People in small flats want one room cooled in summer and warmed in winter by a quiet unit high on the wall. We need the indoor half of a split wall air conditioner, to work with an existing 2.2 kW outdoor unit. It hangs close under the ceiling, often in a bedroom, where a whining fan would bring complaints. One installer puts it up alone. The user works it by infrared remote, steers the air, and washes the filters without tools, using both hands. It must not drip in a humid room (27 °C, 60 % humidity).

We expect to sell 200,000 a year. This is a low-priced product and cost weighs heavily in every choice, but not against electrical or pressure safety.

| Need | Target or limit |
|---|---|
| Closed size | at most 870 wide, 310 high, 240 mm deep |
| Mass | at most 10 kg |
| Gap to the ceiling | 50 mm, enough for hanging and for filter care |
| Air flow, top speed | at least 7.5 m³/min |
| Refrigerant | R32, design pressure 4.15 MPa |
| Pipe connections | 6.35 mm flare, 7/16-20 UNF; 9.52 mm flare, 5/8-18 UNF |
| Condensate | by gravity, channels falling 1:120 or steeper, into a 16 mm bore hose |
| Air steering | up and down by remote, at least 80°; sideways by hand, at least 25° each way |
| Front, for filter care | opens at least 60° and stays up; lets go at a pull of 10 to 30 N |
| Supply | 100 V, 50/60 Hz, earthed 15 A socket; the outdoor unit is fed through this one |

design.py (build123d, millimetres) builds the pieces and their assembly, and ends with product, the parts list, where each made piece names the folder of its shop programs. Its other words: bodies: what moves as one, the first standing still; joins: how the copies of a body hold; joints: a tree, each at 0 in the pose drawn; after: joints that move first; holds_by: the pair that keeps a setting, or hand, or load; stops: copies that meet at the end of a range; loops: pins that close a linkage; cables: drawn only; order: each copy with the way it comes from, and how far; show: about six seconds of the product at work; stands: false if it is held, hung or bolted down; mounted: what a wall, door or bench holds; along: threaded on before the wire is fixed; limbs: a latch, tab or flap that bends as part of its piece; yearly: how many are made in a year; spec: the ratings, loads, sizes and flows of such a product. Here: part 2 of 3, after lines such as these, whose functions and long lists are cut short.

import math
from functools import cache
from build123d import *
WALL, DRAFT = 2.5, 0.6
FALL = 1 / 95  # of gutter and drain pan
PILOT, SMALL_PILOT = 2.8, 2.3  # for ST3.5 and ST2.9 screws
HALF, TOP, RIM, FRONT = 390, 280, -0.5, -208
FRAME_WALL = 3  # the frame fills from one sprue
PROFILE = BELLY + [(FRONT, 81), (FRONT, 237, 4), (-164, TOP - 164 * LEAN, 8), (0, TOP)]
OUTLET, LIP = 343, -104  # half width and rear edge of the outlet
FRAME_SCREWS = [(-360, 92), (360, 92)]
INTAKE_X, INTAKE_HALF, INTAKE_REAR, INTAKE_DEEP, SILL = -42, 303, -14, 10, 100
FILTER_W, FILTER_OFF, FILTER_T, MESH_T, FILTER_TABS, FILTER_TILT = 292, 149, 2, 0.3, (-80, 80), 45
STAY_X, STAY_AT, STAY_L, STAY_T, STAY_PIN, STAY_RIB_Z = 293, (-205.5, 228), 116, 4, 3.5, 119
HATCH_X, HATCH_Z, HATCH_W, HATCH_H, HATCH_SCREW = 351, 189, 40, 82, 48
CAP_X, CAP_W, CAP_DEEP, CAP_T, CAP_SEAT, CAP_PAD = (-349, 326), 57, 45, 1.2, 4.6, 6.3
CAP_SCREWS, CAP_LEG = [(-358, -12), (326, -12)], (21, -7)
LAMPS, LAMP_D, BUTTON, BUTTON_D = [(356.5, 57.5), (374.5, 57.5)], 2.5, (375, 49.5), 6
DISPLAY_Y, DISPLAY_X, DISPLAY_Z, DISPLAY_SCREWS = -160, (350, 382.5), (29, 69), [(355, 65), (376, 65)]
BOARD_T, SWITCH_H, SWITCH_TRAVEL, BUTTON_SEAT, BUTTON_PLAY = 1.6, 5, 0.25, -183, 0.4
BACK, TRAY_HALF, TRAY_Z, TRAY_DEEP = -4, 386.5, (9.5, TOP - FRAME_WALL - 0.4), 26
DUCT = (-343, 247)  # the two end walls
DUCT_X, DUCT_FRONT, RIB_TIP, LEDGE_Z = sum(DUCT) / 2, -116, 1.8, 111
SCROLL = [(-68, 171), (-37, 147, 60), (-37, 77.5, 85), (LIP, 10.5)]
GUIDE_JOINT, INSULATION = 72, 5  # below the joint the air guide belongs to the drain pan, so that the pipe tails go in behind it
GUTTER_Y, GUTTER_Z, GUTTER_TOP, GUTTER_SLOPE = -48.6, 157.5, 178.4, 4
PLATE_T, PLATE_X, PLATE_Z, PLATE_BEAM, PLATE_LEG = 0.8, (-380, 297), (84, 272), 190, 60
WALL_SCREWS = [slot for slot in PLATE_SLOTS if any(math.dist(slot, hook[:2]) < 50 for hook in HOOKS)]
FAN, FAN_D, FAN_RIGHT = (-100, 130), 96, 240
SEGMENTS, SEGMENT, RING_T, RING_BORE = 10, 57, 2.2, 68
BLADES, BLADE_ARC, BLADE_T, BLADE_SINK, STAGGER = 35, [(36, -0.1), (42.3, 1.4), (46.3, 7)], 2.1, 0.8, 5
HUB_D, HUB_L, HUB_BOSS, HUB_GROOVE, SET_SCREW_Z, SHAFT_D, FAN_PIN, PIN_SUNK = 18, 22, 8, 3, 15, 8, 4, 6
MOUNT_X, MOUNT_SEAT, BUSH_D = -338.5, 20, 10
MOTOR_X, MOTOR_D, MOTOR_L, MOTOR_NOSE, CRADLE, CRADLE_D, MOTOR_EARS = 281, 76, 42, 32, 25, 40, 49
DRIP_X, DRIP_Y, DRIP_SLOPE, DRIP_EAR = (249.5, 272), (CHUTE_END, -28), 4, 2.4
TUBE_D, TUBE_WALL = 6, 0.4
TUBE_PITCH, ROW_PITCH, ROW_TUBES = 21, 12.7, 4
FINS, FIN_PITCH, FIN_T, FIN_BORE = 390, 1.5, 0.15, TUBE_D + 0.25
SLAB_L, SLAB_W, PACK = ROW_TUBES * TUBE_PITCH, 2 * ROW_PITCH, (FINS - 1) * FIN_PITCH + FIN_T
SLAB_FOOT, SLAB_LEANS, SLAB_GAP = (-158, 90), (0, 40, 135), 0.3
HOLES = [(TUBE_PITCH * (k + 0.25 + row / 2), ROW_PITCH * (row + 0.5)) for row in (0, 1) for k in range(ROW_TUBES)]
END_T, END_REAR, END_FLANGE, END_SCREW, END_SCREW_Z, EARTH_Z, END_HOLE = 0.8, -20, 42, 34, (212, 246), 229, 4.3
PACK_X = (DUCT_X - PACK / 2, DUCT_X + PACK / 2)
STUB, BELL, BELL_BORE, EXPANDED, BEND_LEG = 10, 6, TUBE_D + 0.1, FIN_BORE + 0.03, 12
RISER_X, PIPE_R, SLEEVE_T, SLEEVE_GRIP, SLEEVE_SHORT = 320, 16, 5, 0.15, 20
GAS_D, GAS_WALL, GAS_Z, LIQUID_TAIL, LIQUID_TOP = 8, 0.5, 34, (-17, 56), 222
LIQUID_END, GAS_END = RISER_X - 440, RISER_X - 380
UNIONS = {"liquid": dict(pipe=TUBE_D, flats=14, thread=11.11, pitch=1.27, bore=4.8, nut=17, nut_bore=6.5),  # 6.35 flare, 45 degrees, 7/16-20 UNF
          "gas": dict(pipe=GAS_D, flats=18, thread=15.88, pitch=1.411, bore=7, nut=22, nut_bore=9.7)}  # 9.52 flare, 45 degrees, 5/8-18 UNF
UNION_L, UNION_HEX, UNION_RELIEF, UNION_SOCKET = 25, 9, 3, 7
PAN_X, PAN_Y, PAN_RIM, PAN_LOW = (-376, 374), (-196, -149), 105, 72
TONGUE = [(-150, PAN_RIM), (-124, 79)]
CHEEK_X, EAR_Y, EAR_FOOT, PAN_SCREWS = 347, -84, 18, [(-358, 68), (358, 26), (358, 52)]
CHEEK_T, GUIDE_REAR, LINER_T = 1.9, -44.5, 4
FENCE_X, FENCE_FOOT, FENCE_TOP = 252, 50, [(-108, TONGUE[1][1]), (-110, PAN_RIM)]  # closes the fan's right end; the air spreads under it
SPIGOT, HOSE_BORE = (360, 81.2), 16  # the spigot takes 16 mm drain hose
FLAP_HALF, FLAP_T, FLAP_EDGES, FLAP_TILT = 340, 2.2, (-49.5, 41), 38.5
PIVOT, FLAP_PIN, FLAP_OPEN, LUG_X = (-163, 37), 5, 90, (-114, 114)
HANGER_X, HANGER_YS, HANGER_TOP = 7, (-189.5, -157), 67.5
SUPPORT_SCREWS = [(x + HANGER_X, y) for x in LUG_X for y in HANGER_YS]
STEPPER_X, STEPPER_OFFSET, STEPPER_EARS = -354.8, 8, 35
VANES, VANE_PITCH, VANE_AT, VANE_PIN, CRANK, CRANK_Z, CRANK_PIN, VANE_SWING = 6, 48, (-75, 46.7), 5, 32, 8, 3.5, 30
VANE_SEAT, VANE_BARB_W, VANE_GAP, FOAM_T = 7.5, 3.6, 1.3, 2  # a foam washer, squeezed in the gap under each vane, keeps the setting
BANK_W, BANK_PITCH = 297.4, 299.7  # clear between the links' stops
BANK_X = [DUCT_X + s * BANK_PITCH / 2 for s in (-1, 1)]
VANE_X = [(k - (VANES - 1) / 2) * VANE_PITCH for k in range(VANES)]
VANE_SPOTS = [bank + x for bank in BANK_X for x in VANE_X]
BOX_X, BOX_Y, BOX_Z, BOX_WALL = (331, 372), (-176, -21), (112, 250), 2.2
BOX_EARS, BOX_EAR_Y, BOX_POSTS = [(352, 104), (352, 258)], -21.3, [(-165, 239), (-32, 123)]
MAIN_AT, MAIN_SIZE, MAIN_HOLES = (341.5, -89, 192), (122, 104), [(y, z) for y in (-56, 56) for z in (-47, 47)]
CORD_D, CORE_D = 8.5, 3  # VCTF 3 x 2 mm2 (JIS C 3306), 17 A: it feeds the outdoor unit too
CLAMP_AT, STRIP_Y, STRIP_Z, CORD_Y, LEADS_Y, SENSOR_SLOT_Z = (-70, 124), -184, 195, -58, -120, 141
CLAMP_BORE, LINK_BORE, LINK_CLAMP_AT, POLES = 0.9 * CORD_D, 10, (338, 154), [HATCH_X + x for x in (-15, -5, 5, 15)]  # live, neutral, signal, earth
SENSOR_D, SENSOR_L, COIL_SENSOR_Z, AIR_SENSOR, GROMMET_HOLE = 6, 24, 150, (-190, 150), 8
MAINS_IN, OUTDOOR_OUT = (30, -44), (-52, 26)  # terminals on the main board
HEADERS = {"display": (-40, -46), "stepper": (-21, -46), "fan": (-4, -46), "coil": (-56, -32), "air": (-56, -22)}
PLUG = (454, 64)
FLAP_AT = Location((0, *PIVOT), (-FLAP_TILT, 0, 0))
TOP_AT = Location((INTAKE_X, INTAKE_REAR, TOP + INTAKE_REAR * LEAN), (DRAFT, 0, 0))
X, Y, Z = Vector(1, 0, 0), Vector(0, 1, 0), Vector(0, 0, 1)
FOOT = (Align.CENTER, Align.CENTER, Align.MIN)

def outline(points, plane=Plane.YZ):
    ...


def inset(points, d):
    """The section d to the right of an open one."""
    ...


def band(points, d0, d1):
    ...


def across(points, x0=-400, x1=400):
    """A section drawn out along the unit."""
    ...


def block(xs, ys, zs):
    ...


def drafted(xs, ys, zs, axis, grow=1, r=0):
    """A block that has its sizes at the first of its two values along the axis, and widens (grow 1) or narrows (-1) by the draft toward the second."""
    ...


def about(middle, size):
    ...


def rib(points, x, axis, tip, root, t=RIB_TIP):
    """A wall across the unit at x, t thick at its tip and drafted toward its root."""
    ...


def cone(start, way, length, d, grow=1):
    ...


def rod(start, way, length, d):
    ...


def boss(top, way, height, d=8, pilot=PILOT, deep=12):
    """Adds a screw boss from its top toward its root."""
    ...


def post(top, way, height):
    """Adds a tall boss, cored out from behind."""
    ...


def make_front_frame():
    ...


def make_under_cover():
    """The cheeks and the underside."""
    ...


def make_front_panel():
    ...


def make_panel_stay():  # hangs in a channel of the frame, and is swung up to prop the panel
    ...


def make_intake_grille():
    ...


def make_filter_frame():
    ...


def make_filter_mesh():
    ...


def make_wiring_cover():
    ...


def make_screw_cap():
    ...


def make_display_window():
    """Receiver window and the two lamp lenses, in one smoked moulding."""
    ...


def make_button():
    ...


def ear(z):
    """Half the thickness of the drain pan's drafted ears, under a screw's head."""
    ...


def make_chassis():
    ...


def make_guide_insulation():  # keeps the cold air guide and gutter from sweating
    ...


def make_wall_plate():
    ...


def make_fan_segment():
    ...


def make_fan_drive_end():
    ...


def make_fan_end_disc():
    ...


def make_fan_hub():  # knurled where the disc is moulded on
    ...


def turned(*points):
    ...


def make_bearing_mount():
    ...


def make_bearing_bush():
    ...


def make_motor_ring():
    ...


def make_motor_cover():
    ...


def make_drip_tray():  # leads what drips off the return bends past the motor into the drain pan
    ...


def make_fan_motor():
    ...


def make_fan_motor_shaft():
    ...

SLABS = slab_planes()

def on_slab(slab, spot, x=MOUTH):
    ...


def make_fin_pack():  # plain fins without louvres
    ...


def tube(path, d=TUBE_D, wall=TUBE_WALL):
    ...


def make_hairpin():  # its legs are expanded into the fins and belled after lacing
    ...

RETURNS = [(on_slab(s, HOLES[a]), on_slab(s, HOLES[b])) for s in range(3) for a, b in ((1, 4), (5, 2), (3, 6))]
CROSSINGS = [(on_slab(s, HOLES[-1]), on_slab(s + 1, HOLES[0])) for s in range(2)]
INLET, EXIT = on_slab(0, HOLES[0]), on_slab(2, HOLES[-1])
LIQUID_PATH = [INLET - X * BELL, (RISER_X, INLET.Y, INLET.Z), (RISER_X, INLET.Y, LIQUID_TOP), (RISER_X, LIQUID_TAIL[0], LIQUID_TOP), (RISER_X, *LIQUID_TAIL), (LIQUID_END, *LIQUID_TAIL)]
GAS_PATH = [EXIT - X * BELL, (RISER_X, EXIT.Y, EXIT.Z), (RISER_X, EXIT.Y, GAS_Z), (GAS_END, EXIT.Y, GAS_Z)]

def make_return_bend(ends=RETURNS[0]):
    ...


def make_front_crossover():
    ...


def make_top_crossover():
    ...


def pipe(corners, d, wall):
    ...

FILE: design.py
def make_liquid_pipe():  # both soft tails lie in the recess, for piping from the left; else the installer swings them back through the wall
    return pipe(LIQUID_PATH, TUBE_D, TUBE_WALL)


def make_gas_pipe():
    return pipe(GAS_PATH, GAS_D, GAS_WALL)

def make_liquid_sleeve():  # from where the pipe leaves the drain pan; the installer wraps the unions
    return pipe([(RISER_X, INLET.Y, 175), *LIQUID_PATH[2:5], (LIQUID_END + SLEEVE_SHORT, *LIQUID_TAIL)], TUBE_D + 2 * SLEEVE_T, SLEEVE_T + SLEEVE_GRIP)


def make_gas_sleeve():
    return pipe([(DRIP_X[1] - 4, EXIT.Y, EXIT.Z), *GAS_PATH[1:3], (GAS_END + SLEEVE_SHORT, EXIT.Y, GAS_Z)], GAS_D + 2 * SLEEVE_T, SLEEVE_T + SLEEVE_GRIP)


def make_union(pipe, flats, thread, pitch, bore, nut, nut_bore):
    r, root = thread / 2, thread / 2 - 0.8 * pitch
    nose = bore / 2 + 0.3
    with BuildPart() as union:
        with BuildSketch():
            RegularPolygon(flats / 2, 6, major_radius=False)
        extrude(amount=UNION_HEX)
        add(turned((0, UNION_HEX), (root, UNION_HEX), (root, UNION_HEX + UNION_RELIEF), (r, UNION_HEX + UNION_RELIEF), (r, UNION_L - r + nose), (nose, UNION_L), (0, UNION_L)))
        add([rod((0, 0, 0), Z, UNION_L, bore), rod((0, 0, 0), Z, UNION_SOCKET, pipe + 0.1)], mode=Mode.SUBTRACT)
    return union.part


def make_liquid_union():
    return make_union(**UNIONS["liquid"])


def make_gas_union():
    return make_union(**UNIONS["gas"])


def make_flare_nut(pipe, flats, thread, pitch, bore, nut, nut_bore):
    r, nose, start = thread / 2, bore / 2 + 0.3, UNION_HEX + UNION_RELIEF
    mouth = nut_bore / 2
    with BuildPart() as flare_nut:
        with BuildSketch(Plane.XY.offset(start)):
            RegularPolygon(nut / 2, 6, major_radius=False)
        extrude(amount=17)
        add(turned((0, start), (r, start), (r, UNION_L - r + nose), (mouth, UNION_L - mouth + nose), (mouth, start + 17), (0, start + 17)), mode=Mode.SUBTRACT)
    return flare_nut.part


def end_plate_outline():
    """Round the three packs, with an ear for the room thermistor, and over the arch down to the chassis's ledge; from there water runs forward into the pan."""
    yz = lambda slab, *spot: tuple(on_slab(slab, spot))[1:]
    fan_y, front, (ear_y, ear_z) = FAN[0], yz(0, 0, SLAB_W + 1)[0], AIR_SENSOR
    sensor_ear = [(front, ear_z - 14, 2), (ear_y - 6.3, ear_z - 6, 3), (ear_y - 6.3, ear_z + 6, 3), (front, ear_z + 14, 2)]
    return [(*yz(0, -1, -1.5), 1), (*yz(0, -1, SLAB_W + 1), 1), *sensor_ear, (*yz(1, -8, SLAB_W + 1), 3), (yz(1, SLAB_L, SLAB_W)[0], 258, 3), (END_REAR - 3, 258), (END_REAR - 3, GUTTER_TOP, 2),
            (fan_y + 20, GUTTER_TOP, 3), (fan_y - 0.5, SCROLL[0][1], 3), (fan_y - 0.5, LEDGE_Z, 2), (DUCT_FRONT, LEDGE_Z, 10), (yz(0, 0, -1.5)[0], PAN_RIM + 2, 2)]


END_FLANGE_Z = (END_SCREW_Z[0] - 10, END_SCREW_Z[1] + 12)


def make_end_plate(side):
    t, x = END_T, PACK_X[side > 0]
    with BuildPart() as plate:
        add(across(end_plate_outline(), x, x + side * t))
        add([rod(on_slab(s, hole, x - 2), X, 4, FIN_BORE) for s in range(3) for hole in HOLES] + [rod((x - 2, *FAN), X, 4, MOUNT_SEAT), rod((x - 2, *AIR_SENSOR), X, 4, GROMMET_HOLE)], mode=Mode.SUBTRACT)
        flange = [(x + side * t / 2, END_REAR - 3), (x + side * t / 2, END_REAR - t / 2, 1.5 * t), (x + side * END_FLANGE, END_REAR - t / 2)]
        extrude(outline(band(flange, -t / 2, t / 2), Plane.XY.offset(END_FLANGE_Z[0])), END_FLANGE_Z[1] - END_FLANGE_Z[0], dir=Z)
        add([rod((x + side * END_SCREW, END_REAR, z), -Y, 2, END_HOLE) for z in (*END_SCREW_Z, EARTH_Z)], mode=Mode.SUBTRACT)
    return plate.part


def make_left_end_plate():
    return make_end_plate(-1)


def make_right_end_plate():
    return make_end_plate(1)


def trough(d):
    """The drain pan's trough (d = 0), or the room inside a wall of d; it falls toward the spigot."""
    (x0, x1), (y0, y1) = PAN_X, PAN_Y
    floor = [(x, PAN_LOW + d + FALL * (SPIGOT[0] - x)) for x in (-400, 400)]
    return drafted((x0 + d, x1 - d), (y0 + d, y1 - d), (PAN_RIM, 60), "z", -1) & Solid.extrude(outline(floor + [(400, TOP), (-400, TOP)], Plane.XZ), -Y * 300)


STEPPER_SCREWS = [(PIVOT[0] + s * STEPPER_EARS / 2, PIVOT[1] + STEPPER_OFFSET) for s in (-1, 1)]


def hose_notch():
    return drafted(about(SPIGOT[0] + 0.5, 24), about(EAR_Y, 6), (64, PAN_RIM), "z")


def over_guide(d=0):
    """All that lies above the stabilizer and the floor of the outlet, from d inside the floor's wall."""
    _, upper, lower, lip = inset(SCROLL, -d)
    return across([(TONGUE[0][0], 200), *TONGUE, SCROLL[-1], *[lip] * bool(d), lower, (upper[0], 200)], -450, 450)


def outlet_end():
    """The room under the motor, where the outlet runs on to its right end."""
    x, top = FENCE_X + 1.2, GUIDE_JOINT - 3
    room = drafted((x, OUTLET + 0.6), (GUIDE_REAR, -260), (5, top), "y") + drafted((x - 4, x + 4), (GUIDE_REAR, -260), (5, FENCE_FOOT), "y")
    return room - across(SCROLL + [(LIP, 0), (0, 0), (0, SCROLL[0][1])])


def under_seat(x, top=VANE_AT[1] - VANE_GAP - VANE_SEAT):
    """The room for a side vane's barbs."""
    return drafted(about(x, 7), about(VANE_AT[0], 7), (top, 15), "z")

def make_drain_pan():
    shelf, (vane_y, vane_z) = TONGUE[1][1], VANE_AT
    with BuildPart() as pan:
        for s, top in ((-1, FENCE_TOP), (1, [TONGUE[1]])):
            cheek = [(LIP, 0), (EAR_Y, EAR_FOOT), (GUIDE_REAR, 62), (GUIDE_REAR, shelf), *top, TONGUE[0], (PAN_Y[0] + 1, shelf + 2), (PAN_Y[0] + 2, 0)]
            add(rib(cheek, s * CHEEK_X, "z", 9, PAN_RIM, CHEEK_T) & across(inset(PROFILE, 5.5)))
            add(drafted((s * (CHEEK_X + 0.3), s * 365), about(EAR_Y, 2.2), (EAR_FOOT, shelf), "z"))
        add(drafted((CHEEK_T / 2 - CHEEK_X, 0), (0, -200), (9, 120), "z") & over_guide(), mode=Mode.SUBTRACT)
        add(trough(0))
        add(across([*TONGUE, inset(TONGUE, WALL)[1], (TONGUE[0][0], PAN_RIM - WALL * math.sqrt(2))], -CHEEK_X - 0.5, CHEEK_X))  # stabilizer
        add([across([(-146, 100.5), (-145, 102), (-127, 84), (-126.8, 81.3)], *about(x, 2)) for x in range(DUCT[0] + 10, DUCT[1], 15) if abs(x - DUCT_X) > 5])  # its comb
        add(across(band(SCROLL, 0, -WALL), -CHEEK_X, CHEEK_X) & block((-400, 400), (LIP + 0.3, 0), (9.2, GUIDE_JOINT)))  # floor of the outlet
        guide = over_guide(1)
        add(rib([(-140, shelf + 7), (-130, shelf + 7), (-116, shelf), (GUIDE_REAR, GUIDE_JOINT - 1), (GUIDE_REAR, 0), (-140, 0)], DUCT_X, "z", shelf, 5) & guide)  # the links stop on it
        add(rib([(PAN_Y[1], PAN_RIM), (PAN_Y[1], 30), (GUIDE_REAR, 30), (GUIDE_REAR, GUIDE_JOINT), (FENCE_TOP[0][0], GUIDE_JOINT), FENCE_TOP[1]], FENCE_X, "z", PAN_RIM, 20) & guide)
        roof = [(-126.5, shelf), TONGUE[1], (-121.5, GUIDE_JOINT), (GUIDE_REAR - 1.5, GUIDE_JOINT), (GUIDE_REAR - 4, GUIDE_JOINT - 4), (-123.5, GUIDE_JOINT - 4)]
        add(across(roof, FENCE_X, CHEEK_X))  # under the motor
        add(block((OUTLET, CHEEK_X), (0, -200), (0, GUIDE_JOINT - 1)) & guide)
        add(outlet_end(), mode=Mode.SUBTRACT)
        for x in VANE_SPOTS:
            add([drafted(about(x, 10.4), about(vane_y, 10.4), (vane_z - VANE_GAP, 28), "z") & guide, block(about(x, 7), about(vane_y, 7), (vane_z - 3, 30))])
            add([rod((x, vane_y, vane_z), -Z, VANE_GAP + VANE_SEAT, VANE_PIN), under_seat(x)], mode=Mode.SUBTRACT)
        add([rod((x, EAR_Y + 2, z), -Y, 4, 3.8) for x, z in PAN_SCREWS], mode=Mode.SUBTRACT)
        add(hose_notch(), mode=Mode.SUBTRACT)
        add(cone((SPIGOT[0], PAN_Y[1] - 2, SPIGOT[1]), Y, 26, HOSE_BORE + 1.2, -1))
        for x, y in SUPPORT_SCREWS:
            boss((x, y, HANGER_TOP), Z, 12, 7, SMALL_PILOT, 7.7)
        for x, z in FRAME_SCREWS:
            boss((x, FRONT + FRAME_WALL, z), Y, 10.5, 7, SMALL_PILOT, 8)
        add(trough(WALL), mode=Mode.SUBTRACT)
        add(cone((SPIGOT[0], PAN_Y[1] - 3.2, SPIGOT[1]), Y, 30, 12.4), mode=Mode.SUBTRACT)
        for y, z in STEPPER_SCREWS:
            boss((STEPPER_X, y, z), X, -STEPPER_X - CHEEK_X, 7, deep=11)
        add([rod((-CHEEK_X - 3, *PIVOT), X, 6, 9.4), drafted(about(-CHEEK_X, 6), about(PIVOT[0], 9.4), (PIVOT[1], 0), "z")], mode=Mode.SUBTRACT)
        add(rod((CHEEK_X - 3, *PIVOT), X, 6, FLAP_PIN + 0.3), mode=Mode.SUBTRACT)
    return pan.part


def liner_port():
    return drafted(about(SPIGOT[0], 13), (PAN_Y[1], PAN_Y[1] - WALL - LINER_T - 1), (SPIGOT[1] + 7, 60), "z")


def make_pan_liner():  # keeps the pan from sweating
    with BuildPart() as liner:
        add(trough(WALL))
        add(trough(WALL + LINER_T), mode=Mode.SUBTRACT)
        add(drafted((PACK_X[0] + 0.5, PACK_X[1] - 0.5), (SLAB_FOOT[0] + 0.2, PAN_Y[1]), (PAN_RIM, 60), "z") & trough(WALL + 1))  # stops air going round the coil's foot
        add(liner_port(), mode=Mode.SUBTRACT)
    return liner.part


def make_outlet_insulation():  # behind the floor of the outlet
    y, z = SCROLL[-1]
    with BuildPart() as foam:
        add(across(band(SCROLL[:-1] + [(y + 5, z + 5)], -WALL, -WALL - INSULATION)) & block((-OUTLET, OUTLET), (0, -200), (0, GUIDE_JOINT)))
        add([under_seat(x, VANE_AT[1]) for x in VANE_SPOTS], mode=Mode.SUBTRACT)
        add(across([(-70, 72), (-40, 46), (0, 46), (0, 100), (-70, 100)], *about(RISER_X, 22)), mode=Mode.SUBTRACT)  # round the gas pipe
    return foam.part

def make_flap():
    """About its pivot, with z square to its chord."""
    hull = lambda d: FLAP_AT.inverse() * across(inset(PROFILE, d), -FLAP_HALF, FLAP_HALF)
    with BuildPart() as flap:
        add((hull(0) - hull(FLAP_T)) & block((-400, 400), FLAP_EDGES, (-20, 5)))
        for s in (-1, 1):  # end ribs
            add(across([(-34, -20), (-34, -8), (-5, 0), (5, 0), (30, -8), (30, -20)]) & drafted((s * (FLAP_HALF - 2), s * 350), (-60, 60), (5, -20), "z") & hull(1))
        add(rod((STEPPER_X + 4.2, 0, 0), X, -STEPPER_X - FLAP_HALF - 2.2, 9))
        add(rod((STEPPER_X + 10.3, 0, 0), -X, 8, 5.15) & block((-400, 0), (-5, 5), about(0, 3.15)), mode=Mode.SUBTRACT)  # takes the stepper's two flats
        add([rod((FLAP_HALF - 2, 0, 0), X, 4.5, 8), rod((FLAP_HALF, 0, 0), X, 8.5, FLAP_PIN)])
        for x in LUG_X:  # eyes that slide endwise onto the supports' pins
            add(rib([(-13, -18), (-4.6, 3.6), (4.6, 3.6), (13, -18)], x - 1.3, "z", 4, -20, 1.8) & hull(1))
            add([rod((x - 4, 0, 0), X, 6, FLAP_PIN + 0.2), drafted(about(x, 8), about(0, FLAP_PIN - 0.4), (0, 5), "z")], mode=Mode.SUBTRACT)
    return flap.part


def make_flap_support():  # its two noses stop the flap, shut and open
    y, z = PIVOT
    inside = across(inset(PROFILE, FLAP_T))
    with BuildPart() as support:
        add(across([(y - 3, z - 3.4), (y - 30, z + 12), (y - 31, HANGER_TOP), (y + 11, HANGER_TOP), (y + 27, z + 12), (y + 3.4, z - 3)], 0, WALL))
        add(inside & inside.rotate(Axis((0, y, z), X), FLAP_OPEN), mode=Mode.INTERSECT)
        add(rod((-3.2, y, z), X, 3.2 + WALL, FLAP_PIN))
        add(drafted((0, HANGER_X + 5), (HANGER_YS[0] - 4.5, HANGER_YS[1] + 4.5), (HANGER_TOP - WALL, HANGER_TOP + 0.1), "x", -1))
        add([rod((HANGER_X, screw_y, HANGER_TOP + 1), -Z, 5, 3.2) for screw_y in HANGER_YS], mode=Mode.SUBTRACT)
    return support.part


def make_side_vane():  # its split pin snaps through the floor of the outlet
    r, crank, catch = VANE_PIN / 2 - 0.1, CRANK_PIN / 2, -VANE_GAP - VANE_SEAT
    with BuildPart() as vane:
        add(across([(4, 0), (13, 13, 3), (8, 29, 4), (-18, 29, 5), (-25, 20, 3), (-25, CRANK_Z), (-38, CRANK_Z, 2), (-38, -14, 5), (-27, -25, 4), (-7.5, -7, 1), (-7.5, 0)], -0.9, 0.9))
        add(turned((0, catch - 2.4), (r - 0.4, catch - 2.4), (r + 0.55, catch - 0.4), (r + 0.55, catch), (r, catch), (r, 0), (5, 0.1), (5, 1.4), (0, 1.6)))
        add(block((-6, 6), about(0, 2), (catch - 3, 8)), mode=Mode.SUBTRACT)
        add([block((s * VANE_BARB_W / 2, s * 6), (-6, 6), (catch - 3, catch)) for s in (-1, 1)], mode=Mode.SUBTRACT)  # flats, so that the closed barbs pass the seat
        add(Pos(0, -CRANK, CRANK_Z) * turned((0, -1.5), (crank + 0.9, -1.5), (crank + 0.9, 0), (crank, 0), (crank, 2.2), (crank + 0.4, 2.6), (crank - 0.4, 4.2), (0, 4.2)))
    return vane.part


def make_washer(bore, outside, t):
    return turned((bore / 2, 0), (outside / 2, 0), (outside / 2, t), (bore / 2, t))


def make_vane_link():
    half = BANK_W / 2 - CRANK * math.sin(math.radians(VANE_SWING)) - 0.05
    with BuildPart() as link:
        with BuildSketch():
            Rectangle(2 * half, 8)
            with Locations([(x, 0) for x in VANE_X]):
                Circle(CRANK_PIN / 2 + 0.1, mode=Mode.SUBTRACT)
                SlotOverall(30, 2, mode=Mode.SUBTRACT)  # lets the eye spring over the crank pin's head
        extrude(amount=2)
        tab = outline([(-18, 0), (-6, -10), (-2.5, -35), (2.5, -35), (6, -10), (18, 0)], Plane.XZ)
        add(Solid.extrude(tab, -Y * 5) & drafted((-20, 20), (-4, -1.6), (0, -35), "z", -1))  # hand tab
    return link.part


def make_drain_hose():
    x, z = SPIGOT
    with BuildLine() as path:
        FilletPolyline((x, PAN_Y[1] + 4, z), (x, -105, z), (x, -25, 73), (x, BACK, 72.7), radius=80)
    return tube(path.wire(), HOSE_BORE + 5, 2.5)


def make_hose_clip():
    bore = HOSE_BORE + 4.4
    with BuildPart() as clip:
        add(make_washer(bore, bore + 1.6, 8))
        add([block(about(s * 3, 0.8), (bore / 2, bore / 2 + 7), (0, 8)) for s in (-1, 1)])
    return clip.part


def box_slots():
    """For the cord, the motors' leads, the sensors' leads and the leads to the terminal strip."""
    spans = [(about(CORD_Y, CORD_D + 1), about(BOX_Z[0], 9)), (about(LEADS_Y, 7), about(BOX_Z[0], 9)), (about(BOX_Y[0], 9), about(SENSOR_SLOT_Z, 6)), (about(BOX_Y[0], 9), about(MAIN_AT[2] + OUTDOOR_OUT[1], 9))]
    return [drafted((MAIN_AT[0] + 0.7, BOX_X[1] + 1), ys, zs, "x") for ys, zs in spans]


def make_control_box():
    (x0, x1), (y0, y1), (z0, z1), w = BOX_X, BOX_Y, BOX_Z, BOX_WALL
    with BuildPart() as box:
        add(drafted((x1, x0), BOX_Y, BOX_Z, "x", -1, r=5))
        for (x, z), edge in zip(BOX_EARS, (z0 + 6, z1 - 6)):
            add(drafted((x1, x0), (BOX_EAR_Y + 0.17, BOX_EAR_Y - 2.77), (edge, z + math.copysign(6, z - edge)), "x", -1))
            add(rod((x, BOX_EAR_Y + 1, z), -Y, 5, 3.8), mode=Mode.SUBTRACT)
        add(drafted((x1, x0 + w), (y0 + w, y1 - w), (z0 + w, z1 - w), "x", -1, r=5 - w), mode=Mode.SUBTRACT)
        for y, z in BOX_POSTS:
            post((x1, y, z), -X, x1 - x0)
        for y, z in [(MAIN_AT[1] + y, MAIN_AT[2] + z) for y, z in MAIN_HOLES] + [CLAMP_AT]:
            boss((MAIN_AT[0], y, z), -X, MAIN_AT[0] - x0, 7, SMALL_PILOT if (y, z) != CLAMP_AT else PILOT, 9)
        for x, z, pilot in ((HATCH_X - 10, STRIP_Z, SMALL_PILOT), (HATCH_X + 10, STRIP_Z, SMALL_PILOT), (*LINK_CLAMP_AT, PILOT)):
            boss((x, STRIP_Y, z), Y, y0 - STRIP_Y + 1.5, 7, pilot, 9.3)
        add(box_slots(), mode=Mode.SUBTRACT)
    return box.part


def make_box_cover():
    (y0, y1), (z0, z1), lip = BOX_Y, BOX_Z, BOX_WALL + 0.2
    with BuildPart() as cover:
        with BuildSketch():
            with Locations(((y0 + y1) / 2, (z0 + z1) / 2)):
                RectangleRounded(y1 - y0, z1 - z0, 5)
            with Locations(BOX_POSTS):
                Circle(1.9, mode=Mode.SUBTRACT)
            with Locations((MAIN_AT[1], MAIN_AT[2])):
                with GridLocations(30, 7, 3, 9):
                    SlotOverall(24, 2.5, mode=Mode.SUBTRACT)
        extrude(amount=2)
        with BuildSketch():
            with Locations(((y0 + y1) / 2, (z0 + z1) / 2)):
                RectangleRounded(y1 - y0 - 2 * lip, z1 - z0 - 2 * lip, 3)
                RectangleRounded(y1 - y0 - 2 * lip - 2.4, z1 - z0 - 2 * lip - 2.4, 2, mode=Mode.SUBTRACT)
        extrude(amount=-2)
    return cover.part


def board(size, holes):
    with BuildPart() as bare:
        with BuildSketch():
            Rectangle(*size)
            with Locations(holes):
                Circle(1.6, mode=Mode.SUBTRACT)
        extrude(amount=BOARD_T)
    return bare.part


def on_display(x, z):
    return x - sum(DISPLAY_X) / 2, z - sum(DISPLAY_Z) / 2


DISPLAY_SIZE = (DISPLAY_X[1] - DISPLAY_X[0], DISPLAY_Z[1] - DISPLAY_Z[0])


def make_main_board():
    return board(MAIN_SIZE, MAIN_HOLES)


def make_display_board():
    return board(DISPLAY_SIZE, [on_display(*spot) for spot in DISPLAY_SCREWS])


def make_tapping_screw(d, length):
    head, high = 0.95 * d, 0.83 * d
    with BuildPart() as screw:
        add(turned((0, -length), (0.1 * d, -length), (d / 2, 0.8 * d - length), (d / 2, 0), (head, 0), (head, 0.55 * high), (0.65 * d, high), (0, high)))
        with Locations(Pos(0, 0, high), Pos(0, 0, high) * Rot(0, 0, 90)):
            Box(d, 0.25 * d, high, mode=Mode.SUBTRACT)
    return screw.part


def make_set_screw():
    with BuildPart() as screw:
        add(turned((0, -6), (1.55, -6), (2, -5.5), (2, 0), (0, 0)))
        with BuildSketch():
            RegularPolygon(1, 6, major_radius=False)
        extrude(amount=-2.3, mode=Mode.SUBTRACT)
    return screw.part


def make_fan_pin():
    r = FAN_PIN / 2
    return turned((0, 0), (r - 0.4, 0), (r, 0.4), (r, 5), (r - 0.5, 5), (r - 0.5, 7), (r, 7), (r, 23.6), (r - 0.4, 24), (0, 24))


def make_stepper():
    with BuildPart() as motor:
        with Locations((0, -STEPPER_OFFSET, -19)):
            Cylinder(14, 19, align=FOOT)
        add(block(about(0, 14.6), (-STEPPER_OFFSET - 17, -STEPPER_OFFSET), (-18, -1.5)))
        with BuildSketch():
            with Locations((0, -STEPPER_OFFSET)):
                SlotOverall(42, 7)
                with GridLocations(STEPPER_EARS, 0, 2, 1):
                    Circle(2.1, mode=Mode.SUBTRACT)
        extrude(amount=-0.8)
        Cylinder(4.5, 1.5, align=FOOT)
        Cylinder(2.55, 12, mode=Mode.SUBTRACT)
    return motor.part


def make_stepper_shaft():
    with BuildPart() as shaft:
        add(rod((0, 0, -5.5), Z, 15.5, 5))
        add([block((-3, 3), (s * 1.5, s * 3), (4, 10)) for s in (-1, 1)], mode=Mode.SUBTRACT)
    return shaft.part


def make_switch():
    with BuildPart() as body:
        Box(6, 6, 3.5, align=FOOT)
        with GridLocations(7.4, 4.5, 2, 2):
            Box(1.6, 0.7, 0.3, align=FOOT)
        add(rod((0, 0, 2.2), Z, 2, 3.7), mode=Mode.SUBTRACT)
    return body.part


def make_switch_plunger():
    return turned((0, 2.7), (1.75, 2.7), (1.75, SWITCH_H), (0, SWITCH_H))


def make_terminal_strip():
    with BuildPart() as strip:
        Box(37, 5.6, 2.5, align=FOOT)
        with GridLocations(10, 0, 4, 1):
            Box(9, 19, 7.4, align=FOOT)
            with Locations((0, -4.8), (0, 4.8)):
                Cylinder(3.45, 15.5, align=FOOT)
            with Locations(Location((0, 0, 3.9), (90, 0, 0))):
                Cylinder(1.75, 19, mode=Mode.SUBTRACT)
        with GridLocations(10, 0, 3, 1):
            Cylinder(1.6, 20, mode=Mode.SUBTRACT)
            with Locations((0, 0, 7.4)):
                Cylinder(2.9, 10, align=FOOT, mode=Mode.SUBTRACT)
    return strip.part


def make_cord_clamp(bore):
    r, reach = bore / 2, bore / 2 + 8.3
    with BuildPart() as clamp:
        add([rod((reach, -5, r + 1.2), Y, 10, bore + 2.4), block((-5, reach), (-5, 5), (0, 2.4))])
        add([rod((reach, -5, r + 1.2), Y, 10, bore), rod((0, 0, 0), Z, 3, 4.4)], mode=Mode.SUBTRACT)
    return clamp.part


def make_thermistor():
    r = SENSOR_D / 2
    return turned((0, 0), (r, 0), (r, SENSOR_L, 2), (0, SENSOR_L))


def make_grommet():
    r = GROMMET_HOLE / 2
    return turned((2.5, -2.8), (6, -2.8, 0.7), (6, -1), (r, -1), (r, 0), (6, 0), (6, 1.8, 0.7), (2.5, 1.8))


def make_ring_terminal():
    with BuildPart() as terminal:
        add([make_washer(4.3, 8, 0.75), block((3, 6.8), about(0, 2.8), (0, 0.75)), rod((6.2, 0, 1.65), X, 4.8, 3.3)])
        add(rod((6.2, 0, 1.65), X, 4.8, 1.8), mode=Mode.SUBTRACT)
    return terminal.part


def make_earth_screw():
    with BuildPart() as screw:
        add(turned((0, -8), (1.55, -8), (2, -7.5), (2, 0), (4, 0), (4, 1.4), (2.45, 3.1), (0, 3.1)))
        with Locations(Pos(0, 0, 3.1), Pos(0, 0, 3.1) * Rot(0, 0, 90)):
            Box(4, 1, 3, mode=Mode.SUBTRACT)
    return screw.part


def make_earth_nut():
    with BuildPart() as nut:
        with BuildSketch():
            RegularPolygon(3.5, 6, major_radius=False)
            Circle(2, mode=Mode.SUBTRACT)
        extrude(amount=3.2)
    return nut.part


def make_sensor_clip():
    """Round the thermistor and the pipe beside it."""
    with BuildPart() as clip:
        with BuildSketch():
            with Locations((0, -SENSOR_D / 2)):
                SlotCenterToCenter(SENSOR_D, SENSOR_D + 0.6, rotation=90)
                SlotCenterToCenter(SENSOR_D, SENSOR_D - 0.06, rotation=90, mode=Mode.SUBTRACT)
            with Locations((0, SENSOR_D / 2)):
                Rectangle(4, 3, mode=Mode.SUBTRACT)
        extrude(amount=6, both=True)
    return clip.part


def make_plug():
    with BuildPart() as plug:
        with BuildSketch():
            RectangleRounded(26, 20, 4)
        extrude(amount=25, taper=2)
        fillet(plug.faces().sort_by(Axis.Z)[-1].edges(), 2.5)
        add(Solid.make_cone(6, CORD_D / 2 + 1, 34, Plane((0, -7, 17), z_dir=-Y)))
        add([rod((0, -y, 17), -Y, 1.5, 14) - rod((0, -y, 17), -Y, 1.5, CORD_D + 1) for y in range(20, 38, 5)], mode=Mode.SUBTRACT)  # bend relief
    return plug.part


def make_plug_blades():  # JIS C 8303, 15 A 125 V, two poles and earth
    with BuildPart() as blades:
        with Locations((-6.35, 5.5), (6.35, 5.5)):
            Box(1.5, 6.3, 17, align=(Align.CENTER, Align.CENTER, Align.MAX))
        add(rod((0, 5.5 - 11.9, 0), -Z, 20, 4.75))
    return blades.part


def facing(origin, way, x_dir=None):
    return Location(Plane(origin, x_dir=x_dir, z_dir=way))


def on_fan(z, turn=0):
    """z along the wheel from its drive end."""
    return facing((FAN_RIGHT - z, *FAN), -X, -Y) * Rot(0, 0, turn)


def bridging(ends):
    return facing(ends[0] - X * BELL, X, ends[1] - ends[0])


ON_MOTOR = on_fan(FAN_RIGHT - MOTOR_X)
ON_MOUNT = facing((MOUNT_X, *FAN), -X, -Y)
ON_LIQUID = facing((LIQUID_END + UNION_SOCKET, *LIQUID_TAIL), -X, Y)
ON_GAS = facing((GAS_END + UNION_SOCKET, EXIT.Y, GAS_Z), -X, Y)
ON_SWITCH = facing((BUTTON[0], DISPLAY_Y - BOARD_T, BUTTON[1]), -Y, X)
ON_PLUG = facing((PLUG[0], 0, PLUG[1]), -Y, X)
ON_LINK_CLAMP = facing((LINK_CLAMP_AT[0], STRIP_Y, LINK_CLAMP_AT[1]), -Y, X)
ON_EARTH = facing((PACK_X[1] + END_SCREW, END_REAR - END_T, EARTH_Z), -Y, X)

FILTER_X = (INTAKE_X - FILTER_OFF, INTAKE_X + FILTER_OFF)
LINK_AT = (VANE_AT[0] - CRANK, VANE_AT[1] + CRANK_Z)

if __name__ == "__main__":
    fin_pack, hairpin, return_bend, segment, ring = make_fin_pack(), make_hairpin(), make_return_bend(), make_fan_segment(), make_motor_ring()
    vane, link, support, cap, filter_frame, mesh = make_side_vane(), make_vane_link(), make_flap_support(), make_screw_cap(), make_filter_frame(), make_filter_mesh()
    screw, short_screw, small_screw, strip_screw, wall_screw = [make_tapping_screw(*size) for size in ((3.5, 13), (3.5, 9.5), (2.9, 9.5), (2.9, 16), (3.5, 25))]
    thermistor, foam_washer = make_thermistor(), make_washer(VANE_PIN, 10, FOAM_T)
    assembly = Compound(children=[
        Location() * make_chassis(),  # Chassis-1
        Location() * make_guide_insulation(),  # Guide insulation-1
        Location(Plane.XZ) * make_wall_plate(),  # Wall plate-1
        *[facing((x, -PLATE_T, z), -Y) * wall_screw for x, z in WALL_SCREWS],  # Wall screw
        Location() * make_front_frame(),  # Front frame-1
        *[facing((x, FRONT, z), -Y) * small_screw for x, z in FRAME_SCREWS],  # Frame screw
        Location() * make_under_cover(),  # Under cover-1
        Location() * make_front_panel(),  # Front panel-1
        Pos(STAY_X, *STAY_AT) * make_panel_stay(),  # Panel stay-1
        TOP_AT * make_intake_grille(),  # Intake grille-1
        *[Pos(x, 0, 0) * filter_frame for x in FILTER_X],  # Filter frame
        *[Pos(x, 0, 0) * mesh for x in FILTER_X],  # Filter mesh
        facing((HATCH_X, FRONT, HATCH_Z), -Y, X) * make_wiring_cover(),  # Wiring cover-1
        facing((HATCH_X, FRONT - 1.8, HATCH_Z - HATCH_SCREW), -Y) * small_screw,  # Wiring cover screw-1
        *[Pos(x, 0, 0) * cap for x in CAP_X],  # Screw cap
        *[facing((x, y, CAP_SEAT), -Z) * small_screw for x, y in CAP_SCREWS],  # Under cover screw
        Location() * make_display_window(),  # Display window-1
        facing((BUTTON[0], BUTTON_SEAT, BUTTON[1]), -Y) * make_button(),  # Button-1
        facing((sum(DISPLAY_X) / 2, DISPLAY_Y, sum(DISPLAY_Z) / 2), -Y, X) * make_display_board(),  # Display board-1
        ON_SWITCH * make_switch(),  # Switch-1
        ON_SWITCH * make_switch_plunger(),  # Switch plunger-1
        *[facing((x, DISPLAY_Y, z), Y) * small_screw for x, z in DISPLAY_SCREWS],  # Display screw
        on_fan(0) * make_fan_drive_end(),  # Fan drive end-1
        on_fan(0) * make_fan_hub(),  # Fan hub-1
        on_fan(0) * facing((HUB_D / 2, 0, SET_SCREW_Z), X) * make_set_screw(),  # Set screw-1
        *[on_fan(k * SEGMENT, k * STAGGER) * segment for k in range(1, SEGMENTS)],  # Fan segment
        on_fan(SEGMENTS * SEGMENT, SEGMENTS * STAGGER) * make_fan_end_disc(),  # Fan end disc-1
        on_fan(SEGMENTS * SEGMENT - PIN_SUNK) * make_fan_pin(),  # Fan pin-1
        ON_MOUNT * make_bearing_mount(),  # Bearing mount-1
        ON_MOUNT * make_bearing_bush(),  # Bearing bush-1
        ON_MOTOR * make_fan_motor(),  # Fan motor-1
        ON_MOTOR * make_fan_motor_shaft(),  # Fan motor shaft-1
        *[facing((MOTOR_X + s * MOTOR_L / 2, *FAN), X * s) * ring for s in (-1, 1)],  # Motor ring
        Pos(MOTOR_X, *FAN) * make_motor_cover(),  # Motor cover-1
        Location() * make_drip_tray(),  # Drip tray-1
        *[facing((MOTOR_X, FAN[0] - WALL - DRIP_EAR * (s > 0), FAN[1] + s * MOTOR_EARS), -Y) * screw for s in (-1, 1)],  # Motor cover screw
        *[Location(plane) * fin_pack for plane in SLABS],  # Fin pack
        Location() * make_left_end_plate(),  # Left end plate-1
        Location() * make_right_end_plate(),  # Right end plate-1
        *[facing(on_slab(s, hole), -X, SLABS[s].x_dir) * hairpin for s in range(3) for hole in HOLES[::2]],  # Hairpin

        *[bridging(ends) * return_bend for ends in RETURNS],  # Return bend
        bridging(CROSSINGS[0]) * make_front_crossover(),  # Front crossover-1
        bridging(CROSSINGS[1]) * make_top_crossover(),  # Top crossover-1
        Location() * make_liquid_pipe(),  # Liquid pipe-1
        Location() * make_gas_pipe(),  # Gas pipe-1
        Location() * make_liquid_sleeve(),  # Liquid sleeve-1
        Location() * make_gas_sleeve(),  # Gas sleeve-1
        ON_LIQUID * make_liquid_union(),  # Liquid union-1
        ON_GAS * make_gas_union(),  # Gas union-1
        ON_LIQUID * make_flare_nut(**UNIONS["liquid"]),  # Liquid flare nut-1
        ON_GAS * make_flare_nut(**UNIONS["gas"]),  # Gas flare nut-1
        Pos(RISER_X, INLET.Y - SENSOR_D, COIL_SENSOR_Z - SENSOR_L / 2) * thermistor,  # Coil thermistor-1
        Pos(RISER_X, INLET.Y, COIL_SENSOR_Z) * make_sensor_clip(),  # Sensor clip-1
        facing((PACK_X[1] + END_T, *AIR_SENSOR), X) * make_grommet(),  # Sensor grommet-1
        facing((PACK_X[1] + 6, *AIR_SENSOR), -X) * thermistor,  # Air thermistor-1
        ON_EARTH * make_ring_terminal(),  # Earth ring-1
        ON_EARTH * Pos(0, 0, 0.75) * make_washer(4.1, 7.6, 0.9),  # Earth washer-1
        ON_EARTH * Pos(0, 0, 1.65) * make_earth_screw(),  # Earth screw-1
        ON_EARTH * Pos(0, 0, -END_T - 3.2) * make_earth_nut(),  # Earth nut-1
        *[facing((x, END_REAR - END_T, z), -Y) * screw for x in (PACK_X[0] - END_SCREW, PACK_X[1] + END_SCREW) for z in END_SCREW_Z],  # Coil screw
        Location() * make_drain_pan(),  # Drain pan-1
        Location() * make_pan_liner(),  # Pan liner-1
        Location() * make_outlet_insulation(),  # Outlet insulation-1
        *[facing((x, EAR_Y - ear(z), z), -Y) * screw for x, z in PAN_SCREWS],  # Pan screw
        Location() * make_drain_hose(),  # Drain hose-1
        facing((SPIGOT[0], PAN_Y[1] + 19, SPIGOT[1]), -Y, X) * make_hose_clip(),  # Hose clip-1
        FLAP_AT * make_flap(),  # Flap-1
        *[Pos(x, 0, 0) * support for x in LUG_X],  # Flap support
        *[facing((x, y, HANGER_TOP - WALL), -Z) * small_screw for x, y in SUPPORT_SCREWS],  # Support screw
        facing((STEPPER_X, *PIVOT), X, -Y) * make_stepper(),  # Flap stepper-1
        FLAP_AT * facing((STEPPER_X, 0, 0), X, Y) * make_stepper_shaft(),  # Flap stepper shaft-1
        *[facing((STEPPER_X - 0.8, y, z), -X) * short_screw for y, z in STEPPER_SCREWS],  # Stepper screw
        *[Pos(x, *VANE_AT) * vane for x in VANE_SPOTS],  # Side vane
        *[Pos(x, VANE_AT[0], VANE_AT[1] - VANE_GAP) * foam_washer for x in VANE_SPOTS],  # Vane washer
        *[Pos(bank, *LINK_AT) * link for bank in BANK_X],  # Vane link
        Location() * make_control_box(),  # Control box-1
        *[facing((x, BOX_EAR_Y - 2.6, z), -Y) * screw for x, z in BOX_EARS],  # Box screw
        facing(MAIN_AT, X, Y) * make_main_board(),  # Main board-1
        *[facing(MAIN_AT, X, Y) * Pos(*hole, BOARD_T) * small_screw for hole in MAIN_HOLES],  # Board screw
        facing((MAIN_AT[0], *CLAMP_AT), X, Y) * make_cord_clamp(CLAMP_BORE),  # Cord clamp-1
        facing((MAIN_AT[0] + 2.4, *CLAMP_AT), X) * short_screw,  # Clamp screw-1
        ON_LINK_CLAMP * make_cord_clamp(LINK_BORE),  # Link cable clamp-1
        ON_LINK_CLAMP * Pos(0, 0, 2.4) * short_screw,  # Clamp screw-2
        facing((HATCH_X, STRIP_Y, STRIP_Z), -Y, X) * make_terminal_strip(),  # Terminal strip-1
        *[facing((HATCH_X + 10 * s, STRIP_Y - 7.4, STRIP_Z), -Y) * strip_screw for s in (-1, 1)],  # Strip screw
        Location(Plane.YZ.offset(BOX_X[1])) * make_box_cover(),  # Box cover-1
        *[facing((BOX_X[1] + 2, y, z), X) * screw for y, z in BOX_POSTS],  # Box cover screw
        ON_PLUG * make_plug(),  # Plug-1
        ON_PLUG * make_plug_blades(),  # Plug blades-1
    ])


def copies(name, count):
    return [f"{name}-{k + 1}" for k in range(count)]


def made(folder, material, finish, **more):
    return {"folder": folder, "material": material, "finish": finish, **more}


def bought(name, material, finish, grams, **more):
    return {"bought": name, "material": material, "finish": finish, "grams": grams, **more}


def put(names, way, travel):
    return {"put": [names] if isinstance(names, str) else names, "from": list(way), "travel": travel}


def thread(male, d, pitch, start, end):
    return {"threads": [{"male": male, "d": d, "pitch": pitch, "from": start, "to": end}]}


def flare_thread(male, size):
    return thread(male, size["thread"], size["pitch"], [0, 0, UNION_HEX + UNION_RELIEF], [0, 0, UNION_L - size["thread"] / 2 + size["bore"] / 2])


def cable(d, finish, *stops):
    return {"d": d, "finish": finish, "through": [["case", list(point), list(way)] for point, way in stops]}


def on_main(u, v, height):
    return MAIN_AT[0] + BOARD_T + height, MAIN_AT[1] + u, MAIN_AT[2] + v


def lead(header, d, *stops):
    """A sleeved bundle of wires, supply and return among them, that is plugged into the main board."""
    return cable(d, "grey plastic", *stops, (on_main(*HEADERS[header], 6), -X))


WHITE, DARK = "#f1f1ef plastic", "#1d1d1f plastic"
MOTOR = "fan motor 12 V 20 W, brushless, resin-packed, 76 x 42, shaft 8 mm, 1400 rpm"
STEPPER = "louvre motor 12 V 1.4 W, geared stepper 64:1, with 0.9 m leads"
SWITCH = "tactile switch 6 x 6 x 5, surface mount, 1.6 N"
CORD = "angled mains plug JIS C 8303, earthed, 3-pin, 125 V 15 A, on 1 m of three-core cord VCTF 3 x 2 mm2"
SCREWS = {"Wall screw": "3.5x25", "Wiring cover screw": "2.9x9.5", "Frame screw": "2.9x9.5", "Under cover screw": "2.9x9.5", "Display screw": "2.9x9.5", "Motor cover screw": "3.5x13",
          "Coil screw": "3.5x13", "Pan screw": "3.5x13", "Support screw": "2.9x9.5", "Stepper screw": "3.5x9.5", "Box screw": "3.5x13",
          "Board screw": "2.9x9.5", "Clamp screw": "3.5x9.5", "Strip screw": "2.9x16", "Box cover screw": "3.5x13"}
WHEEL = ["Fan drive end-1", *copies("Fan segment", SEGMENTS - 1), "Fan end disc-1"]
HAIRPINS, VANE_COPIES = copies("Hairpin", 3 * ROW_TUBES), copies("Side vane", 2 * VANES)
BRAZED = [(f"Return bend-{3 * s + k + 1}", (4 * s + a, 4 * s + b)) for s in range(3) for k, (a, b) in enumerate(((0, 2), (2, 1), (1, 3)))] + [
    ("Front crossover-1", (3, 4)), ("Top crossover-1", (7, 8)), ("Liquid pipe-1", (0,)), ("Gas pipe-1", (11,))]
UNION_MOUTH = UNION_SOCKET - UNION_L + 2
LEADS = (VANES // 2 - 1, VANES + VANES // 2 - 1)

product = {
    "name": "Wall-mounted air conditioner, indoor unit",
    "yearly": 200000,
    "pieces": {
        "Chassis": made("chassis", "HIPS", DARK),
        "Wall plate": made("wall_plate", "galvanised steel DX51D", "zinc steel"),
        "Front frame": made("front_frame", "HIPS", WHITE),
        "Under cover": made("under_cover", "HIPS", WHITE),
        "Front panel": made("front_panel", "HIPS", WHITE),
        "Panel stay": made("panel_stay", "acetal (POM)", WHITE),
        "Intake grille": made("intake_grille", "HIPS", WHITE),
        "Filter frame": made("filter_frame", "PP", "#55585c plastic"),
        "Filter mesh": bought("woven PP filter mesh, 50 mesh, cut 292 x 322", "PP", "#9a9da1 plastic", 5, flexible=True),
        "Wiring cover": made("wiring_cover", "ABS V0", WHITE),
        "Screw cap": made("screw_cap", "HIPS", WHITE),
        "Display window": made("display_window", "PC", "#8d9096 plastic"),
        "Button": made("button", "ABS", WHITE),
        "Display board": made("display_board", "FR4", "green circuit board"),
        "Switch": bought(SWITCH, "pa6", "black plastic", 0.25),
        "Switch plunger": bought(SWITCH, "pom", "grey plastic", 0.03),
        "Fan drive end": made("fan_drive_end", "SAN", DARK),
        "Fan segment": made("fan_segment", "SAN", DARK),
        "Fan end disc": made("fan_end_disc", "SAN", DARK),
        "Fan hub": made("fan_hub", "aluminium 6061-T6", "aluminium", **thread(False, 4, 0.7, [HUB_D / 2, 0, SET_SCREW_Z], [SHAFT_D / 2, 0, SET_SCREW_Z])),
        "Set screw": {"bought": "ISO4026 M4x6"},  # with a thread-locking patch
        "Fan pin": bought("insert pin 4 x 24, ground, one end knurled and grooved", "stainless steel 303", "stainless steel", 2.3),
        "Bearing mount": made("bearing_mount", "rubber EPDM", "black rubber"),
        "Bearing bush": made("bearing_bush", "acetal (POM)", "white plastic"),
        "Fan motor": bought(MOTOR, "copper and iron in polyester", "#e8e4d8 plastic", 850),
        "Fan motor shaft": bought(MOTOR, "steel", "steel", 32),
        "Motor ring": made("motor_ring", "rubber EPDM", "black rubber"),
        "Motor cover": made("motor_cover", "ABS V0", "#d8d8d4 plastic"),
        "Drip tray": made("drip_tray", "ABS V0", "#d8d8d4 plastic"),
        "Fin pack": made("fin_pack", "aluminium 1050-H14", "aluminium"),
        "Left end plate": made("left_end_plate", "galvanised steel DX51D", "zinc steel"),
        "Right end plate": made("right_end_plate", "galvanised steel DX51D", "zinc steel"),
        "Hairpin": made("hairpin", "copper", "copper", set=True),
        "Return bend": made("return_bend", "copper", "copper"),  # all tube is soft-annealed C1220, which bears 45% of stretch
        "Front crossover": made("front_crossover", "copper", "copper"),
        "Top crossover": made("top_crossover", "copper", "copper"),
        "Liquid pipe": made("liquid_pipe", "copper", "copper"),
        "Gas pipe": made("gas_pipe", "copper", "copper"),
        "Liquid sleeve": bought("slit pipe insulation, self-sealing, for 6 mm tube, 5 mm wall", "LDPE foam", "#55585c plastic", 4.5),
        "Gas sleeve": bought("slit pipe insulation, self-sealing, for 8 mm tube, 5 mm wall", "LDPE foam", "#55585c plastic", 4),
        "Liquid union": made("liquid_union", "brass C360", "brass", **flare_thread(True, UNIONS["liquid"])),
        "Gas union": made("gas_union", "brass C360", "brass", **flare_thread(True, UNIONS["gas"])),
        "Liquid flare nut": bought("flare nut 6.35, 7/16-20 UNF", "brass", "brass", 22, **flare_thread(False, UNIONS["liquid"])),
        "Gas flare nut": bought("flare nut 9.52, 5/8-18 UNF", "brass", "brass", 36, **flare_thread(False, UNIONS["gas"])),
        "Coil thermistor": bought("thermistor probe NTC 10k, copper cap 6 x 24, with leads", "copper", "copper", 3),
        "Sensor clip": bought("spring clip for a 6 mm probe on a 6 mm pipe", "stainless steel 301", "stainless steel", 0.8, flexible=True),
        "Air thermistor": bought("thermistor probe NTC 10k, epoxy cap 6 x 24, with leads", "epoxy", "black plastic", 1),
        "Sensor grommet": bought("rubber grommet for an 8 mm hole, 8 x 5, 1 mm panel", "rubber", "black rubber", 0.5, flexible=True),
        "Earth ring": bought("crimp ring terminal M4, bare, 1.5-2.5 mm2", "copper", "zinc steel", 0.6),
        "Earth washer": bought("spring lock washer M4, DIN 127 B, 4.1 x 7.6 x 0.9", "spring steel", "zinc steel", 0.2),
        "Earth screw": {"bought": "ISO7045 M4x8"},
        "Earth nut": {"bought": "ISO4032 M4"},
        "Drain pan": made("drain_pan", "HIPS", DARK),
        "Pan liner": made("pan_liner", "foam", "#e9e9e6 plastic"),  # all three foams are expanded polystyrene
        "Guide insulation": made("guide_insulation", "foam", "#e9e9e6 plastic"),
        "Outlet insulation": made("outlet_insulation", "foam", "#e9e9e6 plastic"),
        "Drain hose": bought("insulated drain hose, 16 mm bore", "LDPE foam", "#d9d6cc plastic", 10),
        "Hose clip": bought("spring band hose clip for 21 mm, 8 wide, zinc flake", "spring steel", "zinc steel", 4, flexible=True),
        "Flap": made("flap", "HIPS", WHITE),
        "Flap support": made("flap_support", "acetal (POM)", "#66686b plastic"),
        "Flap stepper": bought(STEPPER, "zinc steel", "zinc steel", 39),
        "Flap stepper shaft": bought(STEPPER, "steel", "steel", 2),
        "Side vane": made("side_vane", "PP", DARK),
        "Vane washer": bought("EPDM foam washer 5 x 10 x 2", "EPDM foam", "black rubber", 0.02),
        "Vane link": made("vane_link", "PP", "#b9babc plastic"),
        "Control box": made("control_box", "ABS V0", "#d8d8d4 plastic"),
        "Box cover": made("box_cover", "ABS V0", "#d8d8d4 plastic"),
        "Main board": made("main_board", "FR4", "green circuit board"),
        "Cord clamp": bought("nylon P-clip for 8 to 9 mm cable, 10 wide, M4", "pa6", "black plastic", 0.9, flexible=True),
        "Link cable clamp": bought("nylon P-clip for 10 to 11.5 mm cable, 10 wide, M4", "pa6", "black plastic", 1, flexible=True),  # for the installer's cable to the outdoor unit, VVF 3 x 1.6 or 2.0 (JIS C 3342)
        "Terminal strip": bought("terminal strip, 4 poles, 4 mm2, 450 V, 32 A", "pa6", "white plastic", 16),
        "Plug": bought(CORD, "pvc", WHITE, 20),
        "Plug blades": bought(CORD, "brass", "brass", 5.7),
        **{name: {"bought": f"TAPPING {size}"} for name, size in SCREWS.items()},
    },

    "bodies": {
        "case": ["Chassis-1"],
        "wheel": [*WHEEL, "Fan hub-1", "Set screw-1", "Fan pin-1", "Fan motor shaft-1"],
        "flap": ["Flap-1", "Flap stepper shaft-1"],
        "panel": ["Front panel-1"],
        "stay": ["Panel stay-1"],
        "button": ["Button-1", "Switch plunger-1"],
        **{f"vane {k + 1}": [name] for k, name in enumerate(VANE_COPIES)},
        **{f"link {k + 1}": [f"Vane link-{k + 1}"] for k in range(2)},
    },
    "joins": [
        ["Chassis-1", "Wall plate-1", "rests"],  # it hangs on the five hooks, without click catches
        ["Front frame-1", "Chassis-1", "snap"], ["Intake grille-1", "Front frame-1", "snap"], ["Front panel-1", "Front frame-1", "snap"],
        ["Under cover-1", "Front frame-1", "snap"], ["Panel stay-1", "Front frame-1", "snap"],
        *[[name, "Under cover-1", "snap"] for name in copies("Screw cap", 2)],
        *[[name, "Drain pan-1", "snap"] for name in VANE_COPIES],
        ["Pan liner-1", "Drain pan-1", "glue"], ["Outlet insulation-1", "Drain pan-1", "glue"], ["Guide insulation-1", "Chassis-1", "glue"],  # solvent-free polymer sealant
        *[[f"Vane link-{n + 1}", VANE_COPIES[k], "snap"] for n, k in enumerate(LEADS)],
        *[[name, "Front frame-1", "rests"] for name in copies("Filter mesh", 2)],
        *[[a, b, "weld"] for a, b in zip(copies("Filter mesh", 2), copies("Filter frame", 2))],  # heat-welded
        *[[a, b, "weld"] for a, b in zip(WHEEL, WHEEL[1:])],  # ultrasonic
        ["Fan drive end-1", "Fan hub-1", "overmould"], ["Fan end disc-1", "Fan pin-1", "overmould"],
        ["Bearing bush-1", "Bearing mount-1", "press"], *[[name, "Fan motor-1", "press"] for name in copies("Motor ring", 2)],
        *[[name, piece, "crimp"] for k, name in enumerate(HAIRPINS) for piece in (f"Fin pack-{k // ROW_TUBES + 1}", "Left end plate-1", "Right end plate-1")],  # the tubes are expanded from inside
        *[[name, HAIRPINS[k], "solder"] for name, ends in BRAZED for k in ends],  # torch-brazed
        ["Liquid union-1", "Liquid pipe-1", "solder"], ["Gas union-1", "Gas pipe-1", "solder"],  # silver-brazed
        ["Sensor clip-1", "Liquid pipe-1", "clamp"], ["Sensor clip-1", "Coil thermistor-1", "clamp"],
        ["Sensor grommet-1", "Right end plate-1", "snap"], ["Air thermistor-1", "Sensor grommet-1", "press"],
        ["Drain hose-1", "Drain pan-1", "press"], ["Hose clip-1", "Drain hose-1", "clamp"], ["Switch-1", "Display board-1", "solder"],
    ],
